Collectors of model buses want a city double-decker that they can stand on a shelf, pick up by its sides and push along a table. The subject is a right-hand-drive bus, 12.0 m long, 2.55 m wide and 4.40 m high, with two doorways on its left side. Its three axles lie about 2.5, 8.3 and 9.8 m behind the nose. The middle axle has twin tyres, and all tyres are about 1 m across. Buyers look in through the windows, so both decks must be furnished. They also expect it to feel heavy for its size.

The wheels turn; nothing else needs to move. The model is sold to people of 14 and over, in several liveries a year from the same tools. It may stand on a sunny shelf. A repairer must be able to open it with a small screwdriver and reach both decks without breaking a glued joint.

The maker is a scale-model factory that assembles by hand. Its tools take four side slides at most, and it has no labour for hand-painting interiors.

| Item | Target or limit |
|---|---|
| Volume | 12,000 a year |
| Scale | 1:76; length, width and height within 2 %, mirrors aside |
| Mass | 150 to 300 g |
| Hand leaning on the middle of the roof | 100 N, no lasting damage |
| Push needed to roll it | 0.3 N at most |
| Passenger seats on view | at least 60 |
| Side glass, depth below the body's surface | 0.3 mm at most |
| Room temperature | 5 to 50 °C |
| Works cost | 14 euros at most |

**Design reasoning**

**What the shelf and the hand ask for**

At 1:76 the bus is 157.9 x 33.6 x 57.9 mm. The worst load is the leaning hand. If all eight tyres are taken as equal springs, 100 N at mid-roof puts about 42 N on the front axle, 42 N on the twin axle and 15 N on the third. Each wheel position therefore carries up to 21 N. The model's own 2 N hardly counts here, but it sets the rolling drag.

**The shell and its weight**

1. *Zinc body.* With the openings taken out, walls and roof come to roughly 25 cm³. That is about 165 g in zinc and 26 g in ABS. An ABS body would need ballast to reach 150 g, so I die-cast it.

2. *Two castings, split at 31.5 mm.* A single shell 55 mm deep, with 1.2 degrees of draft on its core, would thicken from 1.15 mm at the skirt to 2.3 mm under the roof. The upper deck would also have to enter from below. Split 1 mm above the doorways, the lower side walls reach only 1.8 mm. Openings in the sides, front and rear follow the four slides. A 1.5 mm high spigot locates the top with 0.1 mm of play a side.

3. *Screws between the castings.* Glue would hide better, but it would bar the repairer. Two 2 x 8 mm screws pass up through beams and the upper deck into posts hanging from the roof. Two more hold the chassis. The price is one post standing in the upper aisle by the stairs.

**Wheels under a low floor**

4. *Axles inside the floor's height.* A floor wholly above the axles would lie at 8.3 mm and show as a band in the door glass, which starts at 6.7 mm. I put the floor at 6.6 mm and raise it where axles, wheels and screws need room. Each 1.5 mm steel axle runs in a 1.7 mm slot, open below and closed by the base.

5. *A short load path.* Six lugs inside the body stand on the wheel boxes, one over each wheel position. The walls of the wheel wells bear on the axles. On the twin axle, at the end of its side play, 21 N acts 5.05 mm from the middle of that wall: 106 N·mm over 0.33 mm³ gives about 320 MPa. The wire yields at about 350 MPa, so there is little to spare.

6. *Wheels.* ABS hubs press onto knurled axle ends. Elastomer tyres stretch over barbs on the hubs and stay on without glue.

**Glass that looks flush**

7. *Raised panes.* A flat strip glued behind the lower wall would leave the glass 1.5 to 1.8 mm deep. Instead, clear polystyrene panes rise from a 0.8 mm flange into the openings, level with the outside. They enter from inside.

8. *Doors.* Black frames, 0.9 mm thick, are glued on sunk panes. This gives real relief without masking, but flat panes would lie 0.9 mm deep and miss the limit by 0.6 mm. The panes therefore step 0.7 mm outward inside the frames' openings, which leaves them 0.9 - 0.7 = 0.2 mm deep; the price is a shallower relief.

**Furnishing two decks without a paintbrush**

9. *Seats in three trays.* There are 36 double seats. Placing each by hand would mean 432,000 placements a year, against 36,000 for three trays. Trays of 25, 3 and 8 seats come from straight-pull tools in red ABS.

10. *Coloured mouldings.* Grey decks, red seats and yellow rails need no paint inside. The twelve poles come as two frames on flat soles. Poles are 1.1 mm and rails 1.0 mm across, because finer ones would not fill.

11. *Room for warmth.* Over 30 K, 100 mm of ABS grows about 0.16 mm more than zinc. The ceiling liner has one round peg hole and one slot with 0.6 mm of room each way. The upper deck is pegged on the same principle.

**Things that stick out**

12. *Mirrors and wipers.* The outside mirrors are soft elastomer, so a knock folds them. The wipers are blanked from 0.3 mm brass with 0.45 mm arms; moulded at 1 mm they would look 76 mm thick at full size.

**Making**

- Castings: hot-chamber zinc, tumbled and painted. One pair of castings serves every livery.
- Glazing, lamps, door frames and destination panel: polystyrene, clear, red or black, gated on hidden flanges or tabs where they have them.
- Decks, ceiling, stairs, dashboard, base and seats: ABS, with the seats and dashboard hollowed from below and draft on the tall walls.
- Poles, rails, steering wheel and cab mirror: ABS, parted along the rods' middle planes.
- Hubs: ABS, with two slides for the barbs and silver paint on the face.
- Tyres and outside mirrors: moulded elastomer; the left mirror's soft barb strips off the core.
- Axles: wire, cut, chamfered and knurled at both ends, nickel plated.
- Bought: four 2 x 8 mm thread-forming screws.

**Assembly**

1. Glue side glazing, door frames and lamps into the lower body.
2. Build the dashboard with its wheel and rail, glue it on the nose shelf, and set in the windscreen.
3. Furnish the upper deck and peg it on the beams.
4. Glaze the upper body and glue in the ceiling.
5. Lower the top on and drive its two screws from below.
6. Lay the wheel sets in the lower deck, cement on the base, and add the furniture.
7. Put this chassis in from below and drive the last two screws.
8. Add wipers and outside mirrors.

**Check against the brief**

| Target | Verdict |
|---|---|
| 12,000 a year | Hard tools throughout suit it; hand assembly isn't shown: 64 pieces make 768,000 placements a year, whose labour must be timed |
| Scale within 2 % | Length and height met: 160.2 mm over number plate and rear lamps, 58.7 mm over the aerial. Width open: 34.2 mm over two domed hubs at opposite ends of their side play is only 0.02 mm inside the limit, before paint; that play must shrink from 0.25 to 0.2 mm |
| 150 to 300 g | Met: about 200 g |
| 100 N on the roof | To be tested: twin axle at about 320 of 350 MPa |
| Push of 0.3 N | To be tested: slot friction is 2 N x 0.3 x 0.75/6.5 = 0.07 N, and tyre drag comes on top |
| 60 seats | Met: 72 |
| Side glass 0.3 mm deep | Met at the windows, drawn flush. Open at the doors: 0.2 mm as drawn, but paint and glue of about 0.05 mm each use up the rest; the panes must step out 0.1 mm more |
| 5 to 50 °C | Room is given at the pegs; the long glazing strips glued to zinc are to be tested. The sunny shelf is still open: sun yellows clear polystyrene and heats the model above the room, so light-stabilised grades must be chosen and the fits worked out for that heat |
| Opening for repair | Met: two screws free the chassis, which uncovers the two that free the top |
| 14 euros | Not costed; seat trays, pole frames, coloured plastics and shared castings serve it, but pieces, tools and labour must be added up before release |

**Weak spots I accept**

- The lower deck carries the roof load in 1 mm ABS walls. Its strength depends on the casting staying stiff, so it belongs in the same test.
- The nose wall thickens to 2.1 mm, and the ledges behind the upper front panes are thin in places.
- The roof posts have only 0.6 degrees of draft.
- Tyres clear the arches by 0.5 mm fore and aft as drawn, and by less with paint, stretch and play.
- Door frames and upper front panes have no hidden edge, so their gates are pared flush by hand.

design.py (build123d, millimetres) builds the pieces and their assembly, and ends with product, the parts list, where each made piece names the folder of its shop programs. Its other words: bodies: what moves as one, the first standing still; joins: how the copies of a body hold; joints: a tree, each at 0 in the pose drawn; rolls: how it runs on the floor; order: each copy with the way it comes from, and how far; show: about six seconds of the product at work; along: threaded on before the wire is fixed; yearly: how many are made in a year; spec: the ratings, loads, sizes and flows of such a product. Part 1 of 2:

FILE: design.py
"""Die-cast tri-axle double-decker bus, 1:76. The nose is at y = 0; the doors are on the near (+x) side."""
from functools import cache
from math import copysign, radians, sqrt, tan

from build123d import *


# Body
LENGTH, HALF, HEIGHT = 159.5, 16.75, 58.5
BOW, CORNER, CROWN, EAVE = 70, 2.5, 200, 2  # radii of the nose, the corners, the roof and its edge
SKIRT, SCUTTLE, SEAM, A_PILLAR = 3.1, 16.7, 31.5, 4.4
SKIRT_LINE = [(-1, 4.9), (5.4, 3.6), (24, SKIRT), (132, SKIRT), (LENGTH + 1, 5)]
UPPER_ROWS = [(SEAM, HALF, 1.4, LENGTH), (44, 16.55, 2.2, 158.9), (60, 15.6, 5.5, 157.3)]  # z, half width, front, rear
WALL, UPPER_WALL, NOSE_EXTRA, ROOF, DRAFT, CORE_DRAFT = 1.15, 0.9, 0.6, 1.2, 1.5, 1.2
SPIGOT_H, SPIGOT_INSET, SPIGOT_FROM, SPIGOT_LEAD = 1.5, 1, 10, 4
# Four 2 x 8 thread-forming screws: two hold base and lower deck to the lower body, two the lower body to the roof posts
SCREW_L, SCREW_HOLE, HEAD_ROOM, PILOT, PILOT_DEPTH = 8, 2.4, 4.2, (1.8, 1.6), 6.6  # the cored pilot at its mouth and its floor
SCREWS, BOSS_D, BOSS_Z, BOSS_TOP, SCREW_SEAT = [(0, 5.3), (0, 154.2)], 4.2, 8.3, 15.6, 6.3
POSTS, POST_D = [(0, 24.3), (-9.3, 151.5)], (4, 4.5)
BEAMS = [(-15.5, 15.5, 17.3, 27.3), (-15.5, -6, 148.6, 158)]  # under the posts: from x, to x, from y, to y
BEAM_PEGS = [(9, 22.3), (-9.3, 155.2)]  # they locate the upper deck; the second has a slot, for warmth
SHELF, DASH_PEGS, DASH_PEG_D = (7, 6.5), [(-5.3, 4.6), (5.3, 4.6)], 1.4  # half width and rear edge; it carries the dashboard
LUG_X, LUG_W, LUG_T, LUG_WELL = 14.2, 5, 1.1, 15.35  # the body stands on the wheel boxes by a lug over each wheel
ROOF_PEGS, PEG_D = [(0, 30), (0, 130)], 2  # the first locates the ceiling, the second stands in a slot

# Relief; pairs are (x, z) on the ends and (y, z) on the sides
GROOVE_W, GROOVE, RECESS, BEAD = 0.45, 0.25, 0.45, 0.25
SMILE = [(0, 7.4), (8.5, 7.8), (14, 8.9), (HALF + 0.2, 10.7)]
PANEL_SEAM = [(7.2, 4), (8.5, 7.8), (11.1, 14.2)]
SCUTTLE_LINE = [(0, 14.1), (11, 13.8), (HALF + 1, 16.1)]
CLUSTER = [(10.1, 9.4), (12, 12.5), (16, 14.5), (15.8, 11.6), (14, 9.8)]
GRILLE, PLATE = (0, 9.7, 12, 1.4), (0, 6, 8, 2)  # x, z, width, height
LAMPS, LAMP_D, LAMP_L = [(12.4, 1.9, 10.6), (14.4, 2.4, 11.4), (15, 2.8, 13.2)], 1.1, 1.1
FOG_LAMP, FOG_D, CAPS, CAP_D = (13.3, 6.7), 1.6, [(25.2, 12.9), (62.2, 14)], 2.5
VENT_Y, VENT_W, LOUVRE, VENTS = 151.2, 3.8, 1.1, [(12, 4), (28.2, 5), (35.3, 6)]  # middle height and count of louvres
SIDE_MARKER, PILLAR_SEAM = (4.95, 16.5, 0.8, 2.4), (5.9, 38.5, GROOVE_W, 9)  # y, z, width, height
GUTTER, SILL_SEAM = (80.6, 55.9, 145, GROOVE_W), (80.4, 43, 150, GROOVE_W)
ROOF_SEAM, BUMPER_SEAM, TAIL_SEAM = (7.6, 56.2, GROOVE_W, 2), (4.7, 9.5, GROOVE_W, 11), (154.5, 17, GROOVE_W, 16)
BROW, PEAK_HALF, PEAK_Z, AERIAL = 0.8, 13.3, 52, (9.5, 11.5)
REAR_LAMP, REAR_LAMP_SIZE, ENGINE_COVER = (12, 14), (2.4, 8), (0, 14, 19, 13)

# Openings and glazing
PLAY, GLUE, PANE_PLAY = 0.1, 0.05, 0.15  # a side in sockets; between glued faces; round each pane in its painted opening
PANE, PANE_FILLET, FLANGE, LEDGE, PILLAR = 0.9, 0.3, 0.8, 0.7, 0.9
OPENING_DRAFT = 2  # openings widen outward, and panes narrow
SILL, HEAD, DOOR_SILL = 17.5, 30.5, 4.3
DOORS, DOOR_W, DOOR_PANE, DOOR_PANE_PITCH, KICK = [14.25, 75.75], 17.5, 6, 8.6, 2.4
DOOR_HEAD, DOOR_DEPTH = HEAD - 1.3, 0.2  # top of the door glass, and its depth below the body's surface
FRONT_BAY_Y, FRONT_BAY = 44.25, (40.5, [1])  # width, pillars from the middle
REAR_BAY_Y, REAR_BAY = 115.75, (58.5, [-19, 0, 19])
CAB_BAY = (DOOR_W, [])  # on the off side, opposite each door
UPPER_SILL, UPPER_HEAD, UPPER_PILLARS = 44.2, 55, [25.3, 45.3, 64.2, 85.6, 97.3, 116.4, 135.2]
UPPER_BAND = [(6.3, UPPER_SILL), (155, UPPER_SILL), (153.8, UPPER_HEAD), (8.2, UPPER_HEAD)]
FRONT_BOTTOM, FRONT_SPLIT, FRONT_TOP = 34.9, 43.5, 56.6
FRONT_R, FRONT_EDGE = 1.6, [(12.1, 37.2), (12.3, FRONT_SPLIT), (11.6, 54.3)]  # the opening runs FRONT_R outside these
REAR_WINDOW = (0, 49.3, 20, 8, 1)
SCREEN_ROWS, SCREEN_T = [(SCUTTLE, 16.6, 0.7), (SEAM - 0.15, 16.55, 1.8)], 1  # z, half width, front
SCREEN_TAB = 1  # how far the windscreen reaches behind the scuttle and the brow

# Running gear
AXLES, TWIN_AXLE = [33, 108.8, 128.7], 1
TYRE_D, TYRE_W, TYRE_FACE, TWIN_PITCH, NOTCHES = 13, 3.6, 16.4, 3.8, 40
AXLE_Z, ARCH_R, ARCH_Z, ARCH_LIP = TYRE_D / 2, 7, 7, 0.75
RIM_D, RIM_T, NUTS, NUT_R, NUT_D, HAND_HOLE_R, HAND_HOLE_D = 8.4, 0.9, 10, 1.8, 0.5, 2.9, 0.6
DOMED = [(0, 0.45), (1, 0.45), (1.2, 0.15), (2.35, 0.15), (3.25, -0.6), (3.5, 0)]  # radius, height over the tyre's face
DISHED = [(0, -0.6), (1.2, -0.6), (1.35, -2.2), (2.35, -2.2), (2.7, -0.9), (3.25, -0.5), (3.5, 0)]
TYRE_BORE, LAND_D, BARB_D = 7.4, 7.6, 8.3  # each tyre sits stretched on a land, between the rim and a barb
AXLE_D, AXLE_L, AXLE_CHAMFER, HUB_BORE = 1.5, 29.6, 0.15, 1.48
KNURL_L = 2.2  # drawn plain; the ridges stand to 1.7 across and cut into the hub
SLOT, END_PLAY, WELL_X = AXLE_D + 0.2, 0.25, [12.2, 8.4, 12.2]  # the hubs run against walls at WELL_X

# Base and decks
SHEET = 1  # wall of the ABS mouldings
FOOT = SHEET - PLAY  # how deep tenons and rails stand in a floor
PEG_FLOAT = 0.5  # a long moulding is set by one round hole; its other pegs float so far each way in slots
SLOT_TOP = AXLE_Z + AXLE_D / 2 + 0.05  # the axles run in slots of the lower deck, which the base closes
DECK_Z, UPPER_DECK_Z = SLOT_TOP - SLOT, SEAM + SPIGOT_H
FLOOR, UPPER_FLOOR = DECK_Z + SHEET, UPPER_DECK_Z + SHEET
ROOM_TOP = UPPER_DECK_Z + 1.5  # the lower body is open up to here
DECK_INSET, INSIDE, DOOR_NOTCH = 1.5, 14, 14.4
GATE_Y, GATE_POCKET = LENGTH / 2, (0.35, 12)  # base and lower deck are gated here, at a pocket in the off-side wall, so deep and long
UPPER_DECK_SETBACK = 0.25  # its sides stand back from the wall, which leaves room for its gate's vestige
BASE_RIB, BASE_RIBS, CHASSIS_RAIL_X = 1.4, [9.5, 20, 50, 65, 80, 95, 140], 5  # depth; the ribs across; the two along
CUP_R, CUP_TOP = HEAD_ROOM / 2 + SHEET, BOSS_Z - SHEET  # each screw clamps a cup of the base, and over it a bridge of the lower deck
BOX_TOP, WHEEL_BOXES = 15.4, [(7, 24.6, 41.4), (2.8, 100.4, 147)]  # inner x, from y, to y
WELL_L, WELL_TOP = 2 * ARCH_R + 0.8, ARCH_Z + ARCH_R
DECK_PEGS = [(0, 60), (0, 16)] + [(0, y + 6) for y in AXLES]  # cemented in the base, they keep the axle slots shut; the first locates it
BULKHEAD = (-INSIDE, INSIDE, 146.4, 148.1, FLOOR, HEAD)
CAB_WALL, FARE_READER = (-3.2, -1.8, 11.5, 22.5, FLOOR, 17.5), (0.7, 3.9, 10.9, 13.1, FLOOR, 22.3)
STAIR_X, STAIR_Y, STEPS, GOING, STAIR_T = -4, (23, 65), 8, 4.4, 1.5
RISER = (UPPER_FLOOR - FLOOR) / (STEPS + 1)  # the last one leads from the landing to the upper floor
STAIR_TOP, STAIR_TENONS = UPPER_FLOOR - RISER, [(STAIR_X + STAIR_T / 2, y) for y in (27.5, 58)]
STAIR_WELL, STAIR_EXIT, PARTITION = (-INSIDE, STAIR_X, 27.8, 58), 7, (1.2, 8)  # the partition's thickness and height
HEADER_Y, HEADER = 5.5, [(-13.3, 30), (-5, 29.5), (-3.5, 28.8), (2, 28.8), (4.5, 29.8), (5.5, 31.5)]
HOUSING_Y, HOUSING_NECK, HOUSING = 7.5, 2.8, [(0, 48.8), (3.6, 49.1), (4.2, 49.7), (4.5, 51.4), (5.2, 52.6), (6.8, 53.8), (9.3, 54.4)]
LINER_HALF, LINER_Y, DUCT_Z = 12.5, (9, 148.5), 54.6

# Furniture; places are (x, y)
SEAT_W, SEAT_T, SEAT_BACK, HEADREST, RECLINE = 5.5, 0.9, 8.8, (3.1, 1.9), 6  # the backs stand upright behind
SEAT_SPAN, SEAT_WALL, CUSHION, SEAT_LEG, DRIVER_LEG, TENON = (-4.2, 2.4), 1.15, 1.7, 4, 9.7, 3
GUSSET = (0.9, 5)  # thickness and height of the ribs between the upper seats, which keep their long tray flat
SIDES, SEAT_X, SEAT_PITCH, AISLE, TRAY_HALF = (1, -1), 8.3, 9.7, 2.6, 13.9
UPPER_SEAT_ROWS = [16.7 + k * SEAT_PITCH for k in range(15)]
UPPER_SEATS = [(SEAT_X, y) for y in UPPER_SEAT_ROWS] + [(-SEAT_X, y) for y in UPPER_SEAT_ROWS[:-1] if not STAIR_Y[0] < y < STAIR_Y[1]]
MIDDLE_SEATS = [(SEAT_X, 97.5), (-SEAT_X, 97.5), (-SEAT_X, 87.5)]
REAR_SEATS = [(s * SEAT_X, 108 + k * 11.5) for s in SIDES for k in range(4)]
UPPER_PEGS, MIDDLE_PEGS, REAR_PEGS = [(0, 14), (0, 145)], [(-SEAT_X, 91.6), (0, 97.5)], [(s * 11, 112.8) for s in SIDES]  # under the seat trays
DRIVER, STEERING, WHEEL_D, WHEEL_Z, COLUMN_D, SHROUD = (-9.5, 19.2), (-9.5, 11.5), 6.4, 21.6, 1.2, 4.4
DASH_HALF, DASH_Y, DASH_Z, DASH_TOP, DASH_WALL = 13.7, (2.7, 9.7), FLOOR + 0.3, 17.2, 1.15
BINNACLE, BINNACLE_TOP = (-6.6, 6.7, 13.2, 5), 21
ROD, ROD_HOLE, BEND = 1, 1.1, 1.2  # finer rails would not fill
SOLE, SOLE_T = 1.3, 1.2  # rails stand on flat soles, which reach so far beyond the rods' middles and lie in slots of the floor
SOLE_GATE_ROOM = 1.4  # across the round pocket in a slot's end, which takes the gate vestige of the sole
POLE_D = 1.1  # the poles fill last, at the end of their sole
POLE_X, POLE_BEND, UPPER_REACH, LOWER_REACH = 1.9, 6, 3.6, 5.2
POLE_FOOT, POLE_TIP, POLE_SOCKET = (1.6, 0.4), 0.35, (2.4, 1.8)  # a pad under each pole, and a tapered socket for its tip
UPPER_POLES = [(POLE_X, y) for y in (29.5, 60.5, 90.5, 132)] + [(-POLE_X, y) for y in (44, 71, 78, 103, 114)]
LOWER_POLES = [(POLE_X, 71.5), (POLE_X, 79.5), (-POLE_X, 92.5)]
CEILING = HEIGHT - ROOF - SHEET - PLAY  # over the poles
GUARD, GUARD_HALF, GUARD_H, GUARD_SOLE = (0, 7), 13.6, 12.9, 12
ENTRANCE_RAILS, ENTRANCE_RAIL = [(9.6, 14.25), (9.6, 23)], (7, 9)  # width, height
DASH_RAIL_AT, DASH_RAIL = (4.8, 5), (7, 1.4)
RACK_X, RACK_POSTS, RACK_Z, BAY_Z, RACK_PLATE = 13, (32, 50.5, 66.8), 27.3, 23.5, (39.7, 7.5, 2.6)

# Mirrors and wipers
MIRROR_AT, MIRROR_FOOT, MIRROR_HEAD = (7.3, 32.7), (2.4, 2), (2.7, 4.4)
MIRROR_TENON, MIRROR_BARB = (1.6, 1.2), 0.3  # it fills its hole in the wall, and catches behind it
MIRROR_ARM, MIRROR_OUT, MIRROR_REACH, MIRROR_DROP = 1.1, 0.85, 9, 5.5
CAB_MIRROR, CAB_MIRROR_Z = (-3.8, 7.9), 26.9
WIPER_AT, WIPER_Y, WIPER_RAKE, WIPER_YAW = (9.8, 15), 0.7, 4.3, 2  # they stand just clear of the windscreen
WIPER_T, WIPER_W, WIPER_EYE = 0.3, 0.45, 2.3  # wide enough to blank
WIPER_PIN, WIPER_HOLE = 0.9, 1  # square; once both are painted, the eye wedges at the foot of the tapered pin, which sets the angle
NEAR_BLADE, NEAR_ARM = [(-12, 4.3), (-1.3, 3.6)], 0.7  # ends from the pivot; where along it the arm meets it
OFF_BLADE, OFF_ARM = [(3, 4.1), (13, 2.7)], 0.3

SIDE, FACE, NOSE, TAIL = Plane.YZ.offset(13), *(Plane.XZ.offset(-y) for y in (A_PILLAR, 9, LENGTH + 4))  # openings are drawn on these
REAR = Plane((0, LENGTH - 5, 0), x_dir=(-1, 0, 0), z_dir=(0, 1, 0))
THROUGH, UPRIGHT = 10, (Align.CENTER, Align.CENTER, Align.MIN)


def both_ways(points):
    return [(-u, v) for u, v in points[::-1] if u] + points


def panel(u, v, width, height, radius=0):
    with BuildSketch() as outline, Locations((u, v)):
        RectangleRounded(width, height, radius) if radius else Rectangle(width, height)
    return outline.sketch


def grown(outline, by):
    with BuildSketch() as larger:
        add(outline)
        offset(amount=by, kind=Kind.INTERSECTION)
    return larger.sketch


def stroke(points, width):
    """A band of even width along a line."""
    with BuildSketch() as band:
        with BuildLine():
            Polyline(points)
            offset(amount=width / 2)
        make_face()
    return band.sketch


def prism(plane, outlines, depth=THROUGH, taper=0):
    with BuildPart() as solid:
        with BuildSketch(plane):
            add(outlines)
        extrude(amount=depth, taper=taper)
    return solid.part


def block(x0, x1, y0, y1, z0, z1, taper=1):
    """A drafted box, with these sizes at z0."""
    return prism(Plane.XY.offset(z0), panel((x0 + x1) / 2, (y0 + y1) / 2, abs(x1 - x0), y1 - y0), z1 - z0, taper)


def carve(plane, outlines, floor):
    """Sinks outlines into the piece in hand, down to the solid floor."""
    add(prism(plane, outlines) - floor, mode=Mode.SUBTRACT)


def tapered(outline, by, depth=5):
    """An outline, grown by so much, that narrows along z by the openings' draft."""
    return prism(Plane.XY, grown(outline, by), depth, OPENING_DRAFT)


def opening(plane, outlines, depth=5):
    """What a slide takes out of the wall. The plane lies inside the body."""
    mouth = depth * tan(radians(OPENING_DRAFT)) - PLAY
    return Part([plane.offset(depth) * tapered(outline, mouth, depth).mirror(Plane.XY) for outline in outlines])


def pins(places, z, diameter=PEG_D, height=SHEET, mode=Mode.ADD):
    """Pegs that stand at z on the piece in hand, or holes that begin there."""
    with BuildPart() as solids, Locations(*[(x, y, z) for x, y in places]):
        Cylinder(diameter / 2, height, align=UPRIGHT)
    add(solids.part, mode=mode)


def holes(places, z, diameter=PEG_D + 2 * PLAY, height=SHEET):
    pins(places, z, diameter, height, Mode.SUBTRACT)


def slots(places, width=PEG_D + 2 * PLAY):
    """Outlines of holes that are drawn out along the bus."""
    with BuildSketch() as outline, Locations(*places):
        SlotCenterToCenter(2 * PEG_FLOAT, width, rotation=90)
    return outline.sketch


def pilot(x, y, z):
    return Pos(x, y, z) * Solid.make_cone(PILOT[0] / 2, PILOT[1] / 2, PILOT_DEPTH)


def plan(inset=0, half=HALF, front=0, rear=LENGTH):
    """The body's outline from above: a bowed nose and round corners."""
    x = half - inset
    y = front + BOW - sqrt((BOW - inset) ** 2 - x**2)
    with BuildSketch() as outline:
        with BuildLine():
            Polyline((x, y), (x, rear - inset), (-x, rear - inset), (-x, y))
            ThreePointArc((-x, y), (0, front + inset), (x, y))
        make_face()
        fillet(outline.vertices(), max(CORNER - inset, 0.3))
    return outline.sketch


def lofted(rows, inset, flare=0):
    with BuildPart() as shape:
        for z, *sizes in rows:
            with BuildSketch(Plane.XY.offset(z)):
                add(plan(inset + (z - SEAM) * tan(radians(flare)), *sizes))
        loft()
    return shape.part


def roofed(walls, top, eave):
    with BuildPart() as shape:
        add(walls)
        with Locations((0, LENGTH / 2, top - CROWN)):
            Cylinder(CROWN, 2 * LENGTH, rotation=(90, 0, 0), mode=Mode.INTERSECT)
        if eave:
            fillet(shape.faces().sort_by(Axis.Z)[-1].edges(), eave)
    return shape.part


# Each casting is its skin less its room; relief and glazing follow these, set in by inset.
@cache
def lower_skin(inset=0):
    return prism(Plane.XY, plan(inset), UPPER_FLOOR)


@cache
def lower_room(inset=0):
    return prism(Plane.XY.offset(1), plan(WALL + inset, front=NOSE_EXTRA), ROOM_TOP - 1, CORE_DRAFT)


@cache
def upper_skin(inset=0):
    return roofed(lofted(UPPER_ROWS, inset), HEIGHT - inset, EAVE - inset)


@cache
def upper_room(inset=0):
    rows = [(z, half, front + (0 if inset else NOSE_EXTRA), rear) for z, half, front, rear in UPPER_ROWS]
    return roofed(lofted(rows, UPPER_WALL + inset, DRAFT), HEIGHT - ROOF, 0 if inset else 0.5)


def divided(band, pillars):
    """The panes of a band of windows."""
    with BuildSketch() as panes:
        add(band)
        for y in pillars:
            add(panel(y, 0, PILLAR, 2 * HEIGHT), mode=Mode.SUBTRACT)
        chamfer(panes.vertices(), 0.3)
    return panes.faces()


def bay(y, width, pillars, sill=SILL):
    return divided(panel(y, (sill + HEAD) / 2, width, HEAD - sill), [y + p for p in pillars])


def doorways():
    return [pane for y in DOORS for pane in bay(y, DOOR_W, [], DOOR_SILL)]


def leaf_panes(y, radius=0):
    """The openings in the frames of a door's two leaves."""
    bottom = DOOR_SILL + KICK
    return [panel(y + s * DOOR_PANE_PITCH / 2, (DOOR_HEAD + bottom) / 2, DOOR_PANE, DOOR_HEAD - bottom, radius) for s in SIDES]


def near_windows():
    return bay(FRONT_BAY_Y, *FRONT_BAY) + bay(REAR_BAY_Y, *REAR_BAY)


def off_windows():
    return [pane for y in DOORS for pane in bay(y, *CAB_BAY)] + bay(REAR_BAY_Y, *REAR_BAY)


def upper_band():
    with BuildSketch() as outline:
        Polygon(*UPPER_BAND, align=None)
    return outline.sketch


def front_opening():
    """The rebate that takes the upper front window and, under it, the destination panel."""
    edge = both_ways(FRONT_EDGE)
    with BuildSketch() as outline:
        with BuildLine():
            ThreePointArc(edge[:3])
            ThreePointArc(edge[2], (0, FRONT_BOTTOM + FRONT_R), edge[3])
            ThreePointArc(edge[3:])
            ThreePointArc(edge[5], (0, FRONT_TOP - FRONT_R), edge[0])
        make_face()
        offset(amount=FRONT_R)
    return outline.sketch


def front_panes():
    """The window and the panel, which meet at FRONT_SPLIT."""
    return [grown(front_opening(), -PANE_PLAY) & panel(0, FRONT_SPLIT + s * (HEIGHT + PLAY) / 2, LENGTH, HEIGHT) for s in SIDES]


def louvres(vents):
    return [panel(VENT_Y, z + (k - (n - 1) / 2) * LOUVRE, VENT_W, 0.6 * LOUVRE) for z, n in vents for k in range(n)]


def arches(radius):
    with BuildSketch() as outline, Locations(*[(y, ARCH_Z) for y in AXLES]):
        Circle(radius)
        Rectangle(2 * radius, ARCH_Z, align=(Align.CENTER, Align.MAX))
    return outline.sketch


def face_recesses():
    """Lamp clusters, fog lamps, scuttle and grille."""
    with BuildSketch() as outline:
        with BuildLine():
            Spline(CLUSTER[:3])
            Spline(CLUSTER[2:] + CLUSTER[:1])
        make_face()
        with Locations(FOG_LAMP):
            Circle(FOG_D / 2)
            Circle(FOG_D / 4, mode=Mode.SUBTRACT)
        mirror(about=Plane.YZ)
        Polygon(*both_ways(SCUTTLE_LINE), (HALF + 1, SILL), (-HALF - 1, SILL), align=None)
        with Locations(GRILLE[:2]):
            Trapezoid(*GRILLE[2:], 55, rotation=180)
    return outline.sketch


def face_seams():
    """The bumper's upper edge, and the two seams of the front panel."""
    with BuildSketch() as outline:
        with BuildLine():
            upper, lower = [Spline([(x, z + s * GROOVE_W / 2) for x, z in both_ways(SMILE)]) for s in SIDES]
            for end in (0, 1):
                Line(upper @ end, lower @ end)
        make_face()
        add([stroke([(s * x, z) for x, z in PANEL_SEAM], GROOVE_W) for s in SIDES])
    return outline.sketch


def cover_wells():
    """The room over the shelf, the rear boss, the beams and the lugs, drafted upward. The first leaves a pocket for the windscreen's tab."""
    (_, front), (_, rear), (_, half, nose) = *SCREWS, SCREEN_ROWS[0]
    pocket = plan(SCREEN_T - GLUE, half, nose) & panel(0, 0, 2 * SHELF[0], 2 * (front + 3))
    bosses = [prism(Plane.XY.offset(BOSS_TOP), pocket, ROOM_TOP - BOSS_TOP, -DRAFT), block(-3, 3, rear - 3, LENGTH - 1.3, BOSS_TOP, ROOM_TOP, -DRAFT)]
    beams = [block(x0 - 0.3, x1 + 0.3, y0 - 0.3, y1 + 0.3, UPPER_DECK_Z, ROOM_TOP, -DRAFT) for x0, x1, y0, y1 in BEAMS]
    return bosses + beams + [block(-LUG_WELL, LUG_WELL, y - LUG_W / 2, y + LUG_W / 2, BOX_TOP + LUG_T, ROOM_TOP, -DRAFT) for y in AXLES]


def gate_pocket():
    """Room in the wall for the gate vestiges of base and lower deck. It is open below, where the chassis comes in."""
    depth, length = GATE_POCKET
    return block(WALL - HALF - depth, -INSIDE, GATE_Y - length / 2, GATE_Y + length / 2, 1, FLOOR + SHEET / 2, CORE_DRAFT)


LAMP_SEATS = [Location((s * x, y, z), (90, 0, 0)) for s in SIDES for x, y, z in LAMPS]
WIPER_SEATS = [Location((x, WIPER_Y, z), (90 - WIPER_RAKE, copysign(WIPER_YAW, x), 0)) for x, z in both_ways([WIPER_AT])]

def make_lower_body():
    with BuildPart() as body:
        add(prism(Plane.XY.offset(SKIRT), plan(), SEAM - SKIRT))
        add(prism(Plane.XY.offset(SEAM), plan(SPIGOT_INSET) - panel(0, 0, LENGTH, 2 * SPIGOT_FROM), SPIGOT_H, SPIGOT_LEAD))
        # arch lips, door gutters, front step, side marker, filler caps and number plate
        add(prism(Plane.YZ.offset(-HALF - BEAD), arches(ARCH_R + ARCH_LIP), 2 * (HALF + BEAD)))
        with BuildSketch(Plane.YZ.offset(HALF)):
            add([panel(y, (HEAD + SEAM) / 2, DOOR_W + 0.8, 0.7) for y in DOORS])
            add([panel(DOORS[0], DOOR_SILL - 0.6, DOOR_W - 0.4, 1), panel(*SIDE_MARKER, 0.2)])
            with Locations(*CAPS):
                Circle(CAP_D / 2)
        extrude(amount=BEAD)
        add(prism(FACE, panel(*PLATE, 0.2)) & lower_skin(-BEAD))
        add([lower_room(), gate_pocket()], mode=Mode.SUBTRACT)
        # skirt line, arches, windscreen, doorways and windows
        with BuildSketch(Plane.YZ):
            Polygon((-1, -1), (LENGTH + 1, -1), *SKIRT_LINE[::-1], align=None)
            with Locations((A_PILLAR, SCUTTLE)):
                Rectangle(THROUGH, SEAM, align=(Align.MAX, Align.MIN))
        extrude(amount=2 * HALF, both=True, mode=Mode.SUBTRACT)
        add(opening(SIDE, arches(ARCH_R).faces() + doorways() + near_windows()), mode=Mode.SUBTRACT)
        mirror(opening(SIDE, arches(ARCH_R).faces() + off_windows()), Plane.YZ, mode=Mode.SUBTRACT)
        carve(SIDE, louvres(VENTS[:2]), lower_skin(GROOVE))
        seams = prism(SIDE, [panel(*BUMPER_SEAM), panel(*TAIL_SEAM)]) - lower_skin(GROOVE)
        mirror(add(seams, mode=Mode.SUBTRACT), Plane.YZ, mode=Mode.SUBTRACT)
        # face
        carve(FACE, face_recesses(), lower_skin(RECESS))
        carve(FACE, face_seams(), lower_skin(GROOVE))
        with Locations(*LAMP_SEATS):
            Cylinder(LAMP_D / 2 + PLAY, THROUGH, align=UPRIGHT, mode=Mode.SUBTRACT)
        with Locations(*WIPER_SEATS):
            Cylinder(WIPER_EYE / 2, 1.3, align=(Align.CENTER, Align.CENTER, Align.MAX))
            add(prism(Plane.XY, panel(0, 0, WIPER_PIN, WIPER_PIN), 2 * WIPER_T, WIPER_RAKE + 2))
        # engine cover, rear lamp seats, screw bosses tied to the end walls, shelf, lugs and beams
        carve(TAIL, grown(panel(*ENGINE_COVER, 1), GROOVE_W) - panel(*ENGINE_COVER, 1), lower_skin(GROOVE))
        carve(TAIL, [panel(*at, *REAR_LAMP_SIZE, 0.6) for at in both_ways([REAR_LAMP])], lower_skin(RECESS))
        for (x, y), wall in zip(SCREWS, (1, LENGTH - 1)):
            with BuildSketch(Plane.XY.offset(BOSS_Z)):
                with Locations((x, y)):
                    Circle(BOSS_D / 2)
                add(panel(x, (y + wall) / 2, WALL, abs(y - wall)))
            extrude(amount=BOSS_TOP - BOSS_Z, taper=-2 * CORE_DRAFT)
        add(block(PLAY - SHELF[0], SHELF[0] - PLAY, 1.5, SHELF[1], BOSS_TOP - WALL, BOSS_TOP, -DRAFT))
        add([block(s * LUG_X, s * (HALF - WALL), y - LUG_W / 2, y + LUG_W / 2, BOX_TOP, BOX_TOP + LUG_T, 0) for y in AXLES for s in SIDES])
        add([block(*beam, SEAM, UPPER_DECK_Z, -DRAFT) & lower_skin(WALL + 2 * PLAY) for beam in BEAMS])
        add(cover_wells() + [pilot(*at, BOSS_Z) for at in SCREWS], mode=Mode.SUBTRACT)
        holes(DASH_PEGS, BOSS_TOP - WALL, DASH_PEG_D + 2 * PLAY, WALL)
        with BuildSketch(Plane.XY.offset(SEAM)):
            with Locations(*POSTS):
                Circle(SCREW_HOLE / 2)
            with Locations(BEAM_PEGS[0]):
                Circle(PEG_D / 2 + PLAY)
            with Locations(BEAM_PEGS[1]):
                SlotCenterToCenter(0.8, PEG_D + 2 * PLAY, rotation=90)
        extrude(amount=SPIGOT_H, mode=Mode.SUBTRACT)
    return body.part


def make_upper_body():
    with BuildPart() as body:
        add(upper_skin())
        carve(NOSE, panel(0, HEIGHT, 2 * PEAK_HALF, 2 * (HEIGHT - PEAK_Z)), upper_skin(GROOVE))  # the peak between the corner pillars
        carve(FACE, panel(0, SEAM, LENGTH, 2 * BROW), upper_skin(GROOVE))  # the step under the brow
        carve(SIDE, louvres(VENTS[2:]), upper_skin(GROOVE))
        seams = prism(SIDE, [panel(*seam) for seam in (PILLAR_SEAM, SILL_SEAM, ROOF_SEAM)]) - upper_skin(GROOVE)
        mirror(add(seams, mode=Mode.SUBTRACT), Plane.YZ, mode=Mode.SUBTRACT)
        mirror(add(prism(SIDE, panel(*GUTTER)) & upper_skin(-BEAD)), Plane.YZ)
        add(upper_room(), mode=Mode.SUBTRACT)
        for cut in opening(SIDE, divided(upper_band(), UPPER_PILLARS)), prism(SIDE, panel(*MIRROR_AT, *MIRROR_TENON)):
            mirror(add(cut, mode=Mode.SUBTRACT), Plane.YZ, mode=Mode.SUBTRACT)
        add(opening(REAR, [panel(*REAR_WINDOW)]), mode=Mode.SUBTRACT)
        # the front rebate, with a ledge all round each pane and a bar behind their joint
        add(opening(NOSE, [front_opening()], THROUGH) - upper_skin(PANE), mode=Mode.SUBTRACT)
        add(opening(NOSE, [grown(pane, -LEDGE) for pane in front_panes()], THROUGH), mode=Mode.SUBTRACT)
        with Locations(*[(x, y, UPPER_FLOOR) for x, y in POSTS]):
            Cone(POST_D[0] / 2, POST_D[1] / 2, HEIGHT - ROOF / 2 - UPPER_FLOOR, align=UPRIGHT)
        add([pilot(*at, UPPER_FLOOR) for at in POSTS], mode=Mode.SUBTRACT)
        with Locations((*AERIAL, HEIGHT - ROOF / 2)):
            Cone(1.1, 0.8, 0.8, align=UPRIGHT)
        with Locations(*[(x, y, HEIGHT - ROOF - FOOT) for x, y in ROOF_PEGS]):
            Cone(PEG_D / 2 - 0.1, PEG_D / 2, FOOT + ROOF / 2, align=UPRIGHT)
    return body.part


def raised_pane(plane, outline, skin, sunk=0):
    """A pane that fills an opening, flush or sunk, and the hollow behind it."""
    with BuildPart() as hollow:
        add(plane * tapered(outline, -PANE_PLAY - PANE) & skin(sunk + PANE))
        fillet(hollow.edges(), PANE_FILLET)
    return plane * tapered(outline, -PANE_PLAY) & skin(sunk), hollow.part


def glazing(plane, flange, room, panes):
    """Raised panes on a flange that lies on the inside of the wall."""
    with BuildPart() as glass:
        add(prism(plane, flange) & room())
        add([pane for pane, _ in panes])
        add([room(FLANGE)], mode=Mode.SUBTRACT)
        add([hollow for _, hollow in panes], mode=Mode.SUBTRACT)
    return glass.part


def lower_glazing(windows, doors=()):
    """One strip glazes a whole side. Its door panes are sunk, for the frames, and step outward again inside them."""
    y0, y1 = DOORS[0] - DOOR_W / 2 - FLANGE, REAR_BAY_Y + REAR_BAY[0] / 2 + FLANGE
    with BuildSketch() as flange:
        add(panel((y0 + y1) / 2, (SILL + HEAD) / 2, y1 - y0, HEAD - SILL + 2 * FLANGE))
        if doors:
            add([panel(y, (DOOR_SILL + SILL) / 2, DOOR_W + 2 * FLANGE, SILL - DOOR_SILL + FLANGE) for y in DOORS])
        add(panel(0, 0, 2 * A_PILLAR + 1.2, 2 * HEIGHT), mode=Mode.SUBTRACT)  # short of the nose's corner
    panes = [raised_pane(SIDE, pane, lower_skin) for pane in windows] + [raised_pane(SIDE, pane, lower_skin, PANE) for pane in doors]
    panes += [raised_pane(SIDE, pane, lower_skin, DOOR_DEPTH) for y in DOORS for pane in leaf_panes(y) if doors]
    return glazing(SIDE, flange.sketch, lower_room, panes)


def make_lower_glazing_near():
    return lower_glazing(near_windows(), doorways())


def make_lower_glazing_off():
    return mirror(lower_glazing(off_windows()), Plane.YZ)


def make_door():
    """The frames of both leaves, centred on y = 0."""
    face = Plane.YZ.offset(HALF)
    with BuildPart() as door:
        with BuildSketch(face):
            add(grown(bay(0, DOOR_W, [], DOOR_SILL), -PANE_PLAY))
            add(leaf_panes(0, 0.3), mode=Mode.SUBTRACT)
        extrude(amount=-PANE)
        add(prism(face, panel(0, (DOOR_SILL + HEAD) / 2, 0.9, DOOR_HEAD - DOOR_SILL), BEAD))  # the seal between the leaves
    return door.part


@cache
def make_upper_glazing_near():
    (y0, z0), (y1, _), (y2, z1), (y3, _) = UPPER_BAND
    with BuildSketch() as flange:
        Polygon((y0, z0 - FLANGE), (y1 + FLANGE, z0 - FLANGE), (y2 + FLANGE, z1 + FLANGE), (y3 + 0.3, z1 + FLANGE), (y3, z1), (y0, z0), align=None)
    return glazing(SIDE, flange.sketch, upper_room, [raised_pane(SIDE, pane, upper_skin) for pane in divided(upper_band(), UPPER_PILLARS)])


def make_upper_glazing_off():
    return mirror(make_upper_glazing_near(), Plane.YZ)


def front_pane(outline):
    """It goes in from outside, and lies on the ledge."""
    with BuildPart() as pane:
        add(prism(NOSE, outline) & upper_skin())
        add(upper_skin(PANE), mode=Mode.SUBTRACT)
    return pane.part


def make_front_window():
    return front_pane(front_panes()[0])


def make_destination_panel():
    return front_pane(front_panes()[1])


def make_rear_window():
    outline = panel(*REAR_WINDOW)
    return glazing(REAR, grown(outline, FLANGE), upper_room, [raised_pane(REAR, outline, upper_skin)])


def screen_tab(row, inset, thickness, z0, z1):
    """A bowed strip behind the middle of the windscreen."""
    bowed = plan(inset, *row[1:3]) - plan(inset + thickness, *row[1:3])
    return prism(Plane.XY.offset(z0), bowed & panel(0, 0, 2 * (SHELF[0] - PLAY), THROUGH), z1 - z0)


def make_windscreen():
    """It stands on the scuttle with its ends against the pillars. One tab drops in the scuttle's pocket, and the brow closes over the other."""
    (bottom, *_), (top, *_) = low, high = SCREEN_ROWS
    brow = UPPER_WALL + NOSE_EXTRA + PLAY
    with BuildPart() as glass:
        add(lofted(SCREEN_ROWS, 0))
        add(lofted(SCREEN_ROWS, SCREEN_T), mode=Mode.SUBTRACT)
        split(bisect_by=FACE)
        add([screen_tab(low, SCREEN_T, FLANGE, bottom - SCREEN_TAB, bottom + FLANGE), screen_tab(low, SCREEN_T / 2, FLANGE, bottom, bottom + FLANGE)])
        add([screen_tab(UPPER_ROWS[0], brow, FLANGE, top - FLANGE, SEAM + SCREEN_TAB), screen_tab(high, SCREEN_T / 2, SCREEN_T, top - FLANGE, top)])
    return glass.part


def make_headlamp():
    with BuildPart() as lens:
        Cylinder(LAMP_D / 2, LAMP_L, align=UPRIGHT)
        fillet(lens.edges().sort_by(Axis.Z)[-1], LAMP_D / 3)
    return lens.part


def make_rear_lamp():
    with BuildPart() as lens:
        add(prism(Plane.XY, grown(panel(0, 0, *REAR_LAMP_SIZE, 0.6), -PLAY), PANE))
        fillet(lens.edges().group_by(Axis.Z)[-1], 0.3)
    return lens.part


def floor_plan(inset=0, wheels=False):
    """Outline of the lower deck and the base, notched for the doors and the wheels."""
    notches = [(DOOR_NOTCH, y, DOOR_W + 2 * (FLANGE + 0.3)) for y in [0] + DOORS]  # the first runs out at the nose
    notches += [(s * x, y, 2 * ARCH_R + ARCH_LIP) for y, x in zip(AXLES, WELL_X) for s in SIDES if wheels]
    return plan(DECK_INSET + inset, front=NOSE_EXTRA) - [panel(copysign(HALF, x), y, 2 * (HALF - abs(x) + inset), length + 2 * inset) for x, y, length in notches]


def make_base():
    """A ribbed plate, with a cup for each screw's head."""
    under, (first, *_, last) = Plane.XY.offset(DECK_Z - SHEET), BASE_RIBS
    with BuildPart() as base:
        add(prism(under, floor_plan(wheels=True) - slots(DECK_PEGS[1:]), SHEET))
        with BuildSketch(under):
            add(floor_plan(wheels=True) - floor_plan(SHEET, wheels=True))
            add([panel(0, y, 2 * INSIDE, SHEET) for y in BASE_RIBS] + [panel(s * CHASSIS_RAIL_X, LENGTH / 2, SHEET, LENGTH) for s in SIDES])
            add(panel(0, (first + last) / 2, 2 * HALF, last - first + SHEET), mode=Mode.INTERSECT)
        extrude(amount=-BASE_RIB)
        with Locations(*[(x, y, DECK_Z) for x, y in SCREWS]):
            Cone(CUP_R, CUP_R - PLAY, CUP_TOP - DECK_Z, align=UPRIGHT)
        holes(SCREWS, 0, HEAD_ROOM, SCREW_SEAT)
        holes(SCREWS, 0, SCREW_HOLE, CUP_TOP)
        holes(DECK_PEGS[:1], DECK_Z - SHEET)
    return base.part


def feet(x, y, width):
    return [(x + s * width / 2, y) for s in SIDES]


def pole_sole(poles, play=0):
    ys = [y for _, y in poles]
    return panel(0, (min(ys) + max(ys)) / 2, 2 * (AISLE - PLAY + play), max(ys) - min(ys) + 2 * (SOLE + play))


def rail_sole(u, v, span, play=0):
    return panel(u, v, span + 2 * (SOLE + play), 2 * (SOLE + play))


def sole_gate_room(x, y):
    with BuildSketch() as pocket, Locations((x, y)):
        Circle(SOLE_GATE_ROOM / 2)
    return pocket.sketch


def pole_slot(poles):
    return pole_sole(poles, PLAY) + sole_gate_room(0, max(y for _, y in poles) + SOLE)


def pole_sockets(poles, reach, z):
    """Holes with a lead-in for the poles' tips, through the ceiling at z."""
    return [Pos(x + copysign(reach - POLE_TIP, x), y, z - PLAY) * Solid.make_cone(POLE_SOCKET[0] / 2, POLE_SOCKET[1] / 2, SHEET + 3 * PLAY) for x, y in poles]


def wheel_wells():
    """The hollows under the wheel boxes, and the axle slots. Each wheel has a walled well, whose wall bears on the axle."""
    with BuildPart() as hollows:
        add([block(x + SHEET, 2 * HALF, y0 + SHEET, y1 - SHEET, DECK_Z, BOX_TOP - SHEET) for x, y0, y1 in WHEEL_BOXES])
        for y, x in zip(AXLES, WELL_X):
            add(prism(Plane.XY.offset(DECK_Z), panel(x + HALF - SHEET, y, 2 * HALF, WELL_L + 2 * SHEET), BOX_TOP, -1), mode=Mode.SUBTRACT)
            add(block(x, 2 * HALF, y - WELL_L / 2, y + WELL_L / 2, DECK_Z, WELL_TOP))
        mirror(about=Plane.YZ)
        add([block(-HALF, HALF, y - SLOT / 2, y + SLOT / 2, DECK_Z, SLOT_TOP, 0) for y in AXLES])
    return hollows.solids()


def cup_rooms():
    """Open to each end of the lower deck."""
    half = CUP_R + 2 * PLAY
    return [block(x - half, x + half, *sorted((end, y + copysign(CUP_R + PEG_FLOAT, y - end))), DECK_Z, CUP_TOP) for (x, y), end in zip(SCREWS, (0, LENGTH))]


def make_lower_deck():
    """A low floor, which rises only over the axles, the wheels and the screw cups."""
    (a, b, c), bridge, hump = RACK_POSTS, CUP_R + 2 * PLAY + SHEET, SLOT / 2 + SHEET
    with BuildPart() as deck:
        with BuildSketch(Plane.XY.offset(DECK_Z)):
            add(floor_plan())
            add([pole_slot(LOWER_POLES)] + [rail_sole(x + SOLE, y, ENTRANCE_RAIL[0] + 2 * SOLE, PLAY) for x, y in ENTRANCE_RAILS], mode=Mode.SUBTRACT)
            add(panel(RACK_X + SOLE, (b + c) / 2, 4 * SOLE + 2 * PLAY, c - b + 2 * (SOLE + PLAY)), mode=Mode.SUBTRACT)
            add(sole_gate_room(RACK_X, c + SOLE), mode=Mode.SUBTRACT)
            add([panel(*at, STAIR_T + 2 * PLAY, TENON + 2 * PLAY) for at in STAIR_TENONS], mode=Mode.SUBTRACT)
        extrude(amount=SHEET)
        add([block(s * x, s * (HALF - DECK_INSET - PLAY), y0, y1, FLOOR, BOX_TOP) for x, y0, y1 in WHEEL_BOXES for s in SIDES])
        add([block(-SEAT_X, SEAT_X, y - hump, y + hump, FLOOR, SLOT_TOP + SHEET) for y in AXLES])
        add([block(x - bridge, x + bridge, y - CUP_R + PLAY, y + CUP_R - PLAY, FLOOR, BOSS_Z) for x, y in SCREWS])
        add([block(*BULKHEAD), block(*CAB_WALL), block(*FARE_READER)])
        add(seat_hollow(*DRIVER, 1, FLOOR, FLOOR + 1.5 * SHEET, PLAY))  # the driver's seat goes over this spigot
        add([*wheel_wells(), *cup_rooms()], mode=Mode.SUBTRACT)
        holes(SCREWS, CUP_TOP, SCREW_HOLE)
        pins(DECK_PEGS, DECK_Z - SHEET)
        pins(MIDDLE_PEGS, FLOOR)
        pins(REAR_PEGS, BOX_TOP)
        holes([(RACK_X, a)], WELL_TOP, ROD_HOLE + PLAY, BOX_TOP)
    return deck.part


def hanging(outline, y, top):
    """A drafted plate that hangs from z = top, with its face at y."""
    with BuildPart() as plate:
        with BuildSketch(Plane.XZ.offset(-y)):
            Polygon(*outline, (outline[-1][0] + 0.1, top), (outline[0][0] - 0.1, top), align=None)
        extrude(amount=THROUGH, both=True)
        add(block(-HALF, HALF, y, y + SHEET, min(z for _, z in outline) - 1, top, -1), mode=Mode.INTERSECT)
    return plate.part

def make_upper_deck():
    """Pegged to the beams, and clamped on them by the posts."""
    (x0, x1, y0, y1), (wall, height) = STAIR_WELL, PARTITION
    with BuildPart() as deck:
        add(block(x0, x1 + wall, y0 - wall, y1 + wall, UPPER_FLOOR, UPPER_FLOOR + height))
        add([block(-HALF, x1, y0, y1, UPPER_FLOOR, HEIGHT, -1), block(x0, 0, y0, y0 + STAIR_EXIT, UPPER_FLOOR, HEIGHT, -1)], mode=Mode.SUBTRACT)
        with BuildSketch(Plane.XY.offset(UPPER_DECK_Z)):
            add(plan(SPIGOT_INSET + 0.3, half=HALF - UPPER_DECK_SETBACK, front=UPPER_ROWS[0][2] + NOSE_EXTRA))
            add([panel((x0 + x1) / 2, (y0 + y1) / 2, x1 - x0, y1 - y0), panel(*CAB_MIRROR, MIRROR_TENON[0] + 2 * PLAY, MIRROR_TENON[1] + 2 * PLAY)], mode=Mode.SUBTRACT)
            add([panel(s * HALF, MIRROR_AT[0], 4.4, 3) for s in SIDES], mode=Mode.SUBTRACT)  # room for the mirrors' barbs
        extrude(amount=SHEET)
        add(hanging(HEADER, HEADER_Y, UPPER_DECK_Z))
        pins(BEAM_PEGS, UPPER_DECK_Z - SHEET)
        pins(UPPER_PEGS, UPPER_FLOOR)
        holes(POSTS, UPPER_DECK_Z, SCREW_HOLE)
        add(pole_sockets(LOWER_POLES, LOWER_REACH, UPPER_DECK_Z), mode=Mode.SUBTRACT)
    return deck.part


def liner_shape(inset):
    with BuildPart() as shape:
        with BuildSketch(Plane.XZ.offset(inset - LINER_Y[0])):
            with Locations((0, HEIGHT - ROOF - CROWN)):
                Circle(CROWN - inset)
            add(panel(0, (DUCT_Z + HEIGHT) / 2, 2 * (LINER_HALF - inset), HEIGHT - DUCT_Z), mode=Mode.INTERSECT)
        extrude(amount=LINER_Y[0] - LINER_Y[1] - 2 * inset)
    return shape.part


def make_ceiling():
    """A liner with a duct along each edge, and the housing that hangs behind the front window."""
    wing = HOUSING[-1][0] + 0.1
    with BuildPart() as liner:
        add(liner_shape(0))
        add(liner_shape(SHEET), mode=Mode.SUBTRACT)
        add(hanging(both_ways(HOUSING), HOUSING_Y, DUCT_Z))
        add(block(-wing, wing, HOUSING_Y - 0.1, HOUSING_Y + SHEET + 0.1, DUCT_Z, UPPER_HEAD))
        add(block(-HOUSING_NECK, HOUSING_NECK, HOUSING_Y, LINER_Y[0] + SHEET, DUCT_Z, HEIGHT - ROOF - 0.2))
        holes(ROOF_PEGS[:1], DUCT_Z, height=THROUGH)
        add(prism(Plane.XY.offset(DUCT_Z), slots(ROOF_PEGS[1:])), mode=Mode.SUBTRACT)
        holes(POSTS[:1], DUCT_Z, POST_D[1] + 0.5, THROUGH)
        add(pole_sockets(UPPER_POLES, UPPER_REACH, CEILING), mode=Mode.SUBTRACT)
    return liner.part


def make_staircase():
    (y0, y1), top, t = STAIR_Y, STAIR_TOP, STAIR_T
    treads = [(y1 - (k + j) * GOING, FLOOR + (k + 1) * RISER) for k in range(STEPS) for j in (0, 1)][:-1]
    partition = [(y0, top), (y0, FLOOR), (y0 + t, FLOOR), (y0 + t, top - t)]
    with BuildPart() as stairs:
        with BuildSketch(Plane.YZ.offset(STAIR_X)):
            add([panel((y0 + y1) / 2, (FLOOR + top) / 2, y1 - y0, top - FLOOR)] + [panel(y, FLOOR, TENON, 2 * FOOT) for _, y in STAIR_TENONS])
            add(panel(AXLES[0], FLOOR, SLOT + 3 * SHEET, 2 * (SLOT + 2 * PLAY)), mode=Mode.SUBTRACT)  # over the axle
        extrude(amount=t)
        with BuildSketch(Plane.YZ.offset(STAIR_X)):
            Polygon((y1, FLOOR), *treads, *partition, *[(y - t, z - t) for y, z in treads[::-1]], (y1 - t, FLOOR), align=None)
        extrude(amount=DASH_HALF + STAIR_X, dir=(-1, 0, 0), taper=1)
    return stairs.part


def dash_shape(inset, top):
    """The dashboard with its raised instrument binnacle and the shroud of the steering column."""
    foot, (x, y), half = Plane.XY.offset(DASH_Z), STEERING, SHROUD / 2 - inset
    with BuildPart() as shape:
        add(prism(foot, panel(*BINNACLE[:2], *(size - 2 * inset for size in BINNACLE[2:]), 2 - inset), BINNACLE_TOP - DASH_Z - inset, 1))
        fillet(shape.edges().group_by(Axis.Z)[-1], 1.5 - inset)
        add(prism(foot, plan(inset, DASH_HALF, DASH_Y[0]), top - DASH_Z, 1) & block(-HALF, HALF, 0, DASH_Y[1] - inset, DASH_Z, DASH_TOP))
        add(block(x - half, x + half, BINNACLE[1], y + half, DASH_Z, top))
    return shape.part


def dash_hollow():
    """Open at the front, where it passes over the shelf."""
    return dash_shape(DASH_WALL, BOSS_TOP) + block(-SHELF[0] - 0.4, SHELF[0] + 0.4, 0, SHELF[1], DASH_Z, BOSS_TOP)


def make_dashboard():
    """Pegged to the shelf in the lower body's nose. It hangs clear of the floor, so that the chassis comes out without it."""
    with BuildPart() as dash:
        add(dash_shape(0, DASH_TOP))
        add(dash_hollow(), mode=Mode.SUBTRACT)
        pins(DASH_PEGS, BOSS_TOP - SHEET, DASH_PEG_D)
        holes(feet(*DASH_RAIL_AT, DASH_RAIL[0]), DASH_TOP - FOOT, ROD_HOLE)
        holes([STEERING], BOSS_TOP, COLUMN_D + 2 * PLAY, THROUGH)
    return dash.part


@cache
def seat(places, leg):
    """Faces -y and stands on z = 0, drafted to draw upward."""
    (front, rear), cushion, top = SEAT_SPAN, leg + CUSHION, leg + SEAT_BACK + HEADREST[1]
    peak = rear - top * tan(radians(1)) - SEAT_T
    half, shoulder = places * SEAT_W / 2, leg + SEAT_BACK
    with BuildPart() as part:
        with BuildSketch(Plane.YZ) as side:
            Polygon((front, 0), (rear, 0), (peak + SEAT_T, top), (peak, top), (peak - (top - cushion) * tan(radians(RECLINE)), cushion), (front + 0.2, cushion), align=None)
            fillet(side.vertices().group_by(Axis.Y)[1], 0.6)
        extrude(amount=THROUGH, both=True)
        with BuildSketch(Plane.XZ) as face:
            Trapezoid(2 * half, shoulder, 89, align=(Align.CENTER, Align.MIN))
            fillet(face.vertices().group_by(Axis.Y)[-1], 0.6)
            with Locations((0, shoulder)), GridLocations(SEAT_W, 0, places, 1):
                RectangleRounded(HEADREST[0], 2 * HEADREST[1], 0.5)
        extrude(amount=THROUGH, both=True, mode=Mode.INTERSECT)
    return part.part


def seat_hollow(x, y, places, z0, z1, play=0):
    half, (front, rear), wall = places * SEAT_W / 2, SEAT_SPAN, SEAT_WALL + play
    return block(x - half + wall, x + half - wall, y + front + wall, y + rear - wall, z0, z1)


def seat_tray(outline, z, seats, leg, pegs, gussets=()):
    """Double seats, hollow from below, moulded in one with the tray that lies on the deck at z."""
    with BuildPart() as tray:
        add(prism(Plane.XY.offset(z), outline, SHEET))
        add([Pos(x, y, z + SHEET) * seat(2, leg) for x, y in seats] + list(gussets))
        add([seat_hollow(x, y, 2, z, z + SHEET + leg + CUSHION - SEAT_WALL) for x, y in seats], mode=Mode.SUBTRACT)
        holes(pegs, z)
    return tray.part


def strip(x0, x1, y0, y1):
    return panel((x0 + x1) / 2, (y0 + y1) / 2, x1 - x0, y1 - y0)


def make_upper_seats():
    """The front peg locates the tray; the rear peg and the rear post stand in slots."""
    (_, _, y0, y1), room = STAIR_WELL, PARTITION[0] + 2 * PLAY
    with BuildSketch() as outline:
        add(strip(-TRAY_HALF, TRAY_HALF, GUARD[1], UPPER_SEAT_ROWS[-1] + 3))
        add([rail_sole(*GUARD, GUARD_SOLE, PLAY), pole_slot(UPPER_POLES)], mode=Mode.SUBTRACT)
        add([strip(-HALF, 0, y0 - room, y1 + room), strip(-POST_D[1] / 2, 0, POSTS[0][1], y0)], mode=Mode.SUBTRACT)
        with Locations(POSTS[0]):
            Circle(POST_D[1] / 2, mode=Mode.SUBTRACT)
        add([slots(UPPER_PEGS[1:]), slots(POSTS[1:], POST_D[1])], mode=Mode.SUBTRACT)
    (thick, high), top = GUSSET, UPPER_FLOOR + SHEET
    gussets = [block(x - thick / 2, x + thick / 2, y, behind, top, top + high) for (x, y), (_, behind) in zip(UPPER_SEATS, UPPER_SEATS[1:]) if 0 < behind - y < 2 * SEAT_PITCH]
    return seat_tray(outline.sketch, UPPER_FLOOR, UPPER_SEATS, SEAT_LEG, UPPER_PEGS[:1], gussets)


def make_middle_seats():
    (_, rear), (_, front), (y0, y1) = *MIDDLE_SEATS[1:], (SEAT_SPAN[0] - PLAY, SEAT_SPAN[1] + PLAY)
    outline = strip(-TRAY_HALF, TRAY_HALF, rear + y0, rear + y1) + strip(-TRAY_HALF, 0, front + y0, rear) - pole_slot(LOWER_POLES)
    return seat_tray(outline, FLOOR, MIDDLE_SEATS, SEAT_LEG, MIDDLE_PEGS)


def make_rear_seats():
    """They stand on the rear wheel boxes; the tray crosses the aisle between the last seats."""
    (_, front), *_, (_, rear) = REAR_SEATS
    outline = strip(-TRAY_HALF, TRAY_HALF, front - 5, rear + 3) - strip(-AISLE, AISLE, 0, rear - 3)
    return seat_tray(outline, BOX_TOP, REAR_SEATS, 0, REAR_PEGS)


def make_driver_seat():
    with BuildPart() as part:
        add(seat(1, DRIVER_LEG))
        add(seat_hollow(0, 0, 1, 0, DRIVER_LEG + CUSHION - SEAT_WALL), mode=Mode.SUBTRACT)
    return part.part


def make_steering_wheel():
    height, r = WHEEL_Z - DASH_TOP, COLUMN_D / 2
    with BuildPart() as wheel:
        with BuildSketch(Plane.XZ):
            Polygon((0, -1.5), (r, -1.5), (r, 0), (r + 0.35, 0), (r + 0.45, height), (r + 0.3, height + r), (0, height + r), align=None)
        revolve(axis=Axis.Z)
        with Locations((0, 0, height)):
            Torus((WHEEL_D - ROD) / 2, ROD / 2, rotation=(0, 0, 90))
            Box(WHEEL_D - ROD, COLUMN_D, FOOT)
    return wheel.part


def rod(points, bend=BEND, diameter=ROD):
    """A round rail through points of the XZ plane."""
    with BuildPart() as rail:
        with BuildLine(Plane.XZ) as path:
            FilletPolyline(points, radius=bend) if len(points) > 2 else Line(points)
        with BuildSketch(Plane(path.line @ 0, x_dir=(0, 1, 0), z_dir=path.line % 0)):
            Circle(diameter / 2)
        sweep(path=path.line)
    return rail.part


def hoop(width, height, foot):
    return rod(both_ways([(width / 2, height), (width / 2, foot)]))


def pole_line(x, floor, ceiling, reach):
    tip = ceiling + POLE_TIP
    return [(x, floor + SOLE_T + POLE_FOOT[1]), (x, tip - reach), (x + copysign(reach, x), tip)]


def pole_frame(poles, floor, ceiling, reach):
    """The poles of a saloon, moulded in one with the sole that lies in the aisle."""
    half, (width, height) = AISLE - PLAY, POLE_FOOT
    with BuildPart() as frame:
        add(prism(Plane.XY.offset(floor), pole_sole(poles), SOLE_T))
        add(prism(Plane.XY.offset(floor + SOLE_T), [panel(copysign(half / 2, x), y, half, width) for x, y in poles], height))
        add([Pos(0, y) * rod(pole_line(x, floor, ceiling, reach), POLE_BEND, POLE_D) for x, y in poles])
    return frame.part


UPPER_FRAME, LOWER_FRAME = (UPPER_POLES, UPPER_FLOOR, CEILING, UPPER_REACH), (LOWER_POLES, DECK_Z, UPPER_DECK_Z, LOWER_REACH)


def make_upper_poles():
    return pole_frame(*UPPER_FRAME)


def make_lower_poles():
    return pole_frame(*LOWER_FRAME)


def make_entrance_rail():
    with BuildPart() as rail:
        add([hoop(*ENTRANCE_RAIL, 0), prism(Plane.XY.offset(-SHEET), rail_sole(0, 0, ENTRANCE_RAIL[0]), SOLE_T)])
    return rail.part


def make_dash_rail():
    return hoop(*DASH_RAIL, -FOOT)


def make_guard_rail():
    with BuildPart() as rail:
        add([rod(both_ways([(GUARD_HALF, GUARD_H)])), rod([(0, SHEET), (0, GUARD_H)]), prism(Plane.XY, rail_sole(0, 0, GUARD_SOLE), SOLE_T)])
    return rail.part


def make_rack_rail():
    """Round the luggage rack and the wheelchair bay; its x runs along the bus."""
    (a, b, c), (middle, width, height) = RACK_POSTS, RACK_PLATE
    with BuildPart() as rail:
        add(prism(Plane.XY.offset(DECK_Z), rail_sole((b + c) / 2, 0, c - b), SOLE_T))
        add(rod([(a, BOX_TOP - FOOT), (a, RACK_Z), (b, RACK_Z), (b, FLOOR)]))
        add(rod([(b, BAY_Z), (c, BAY_Z), (c, FLOOR)]))
        with Locations((middle, 0, RACK_Z)):
            Box(width, ROD + 2 * PLAY, height)
    return rail.part


def mirror_head():
    with BuildPart() as head:
        add(prism(Plane.XZ.offset(-0.6), panel(0, 0, *MIRROR_HEAD, 0.9), 1.2))
        fillet(head.edges().group_by(Axis.Y)[0], 0.45)
    return head.part


def mirror_bracket(thickness):
    """The foot on the body's side at x = 0, with its barbed tenon toward -x."""
    half, neck = MIRROR_TENON[0] / 2, UPPER_WALL + PLAY
    edge = [(0, half), (-neck, half), (-neck, half + MIRROR_BARB), (-neck - 0.9, half - MIRROR_BARB)]
    with BuildPart() as bracket:
        add(prism(Plane.YZ, panel(0, 0, *MIRROR_FOOT, 0.4), thickness))
        with BuildSketch():
            Polygon(*edge, *[(x, -y) for x, y in edge[::-1]], align=None)
        extrude(amount=MIRROR_TENON[1] / 2, both=True)
    return bracket.part


def make_near_mirror():
    """Its origin is on the body's side, at the tenon; the arm reaches forward."""
    with BuildPart() as part:
        add(mirror_bracket(MIRROR_OUT + 0.6))
        with Locations(Location((MIRROR_OUT, 0, 0), (0, 0, 90))):
            add(rod([(0, 0.3), (-MIRROR_REACH, -1.1), (-MIRROR_REACH, -MIRROR_DROP), (1.3 - MIRROR_REACH, -MIRROR_DROP)], 0.7, MIRROR_ARM))
        with Locations((MIRROR_OUT + 0.3, 1.6 - MIRROR_REACH, -MIRROR_DROP)):
            add(mirror_head())
    return part.part
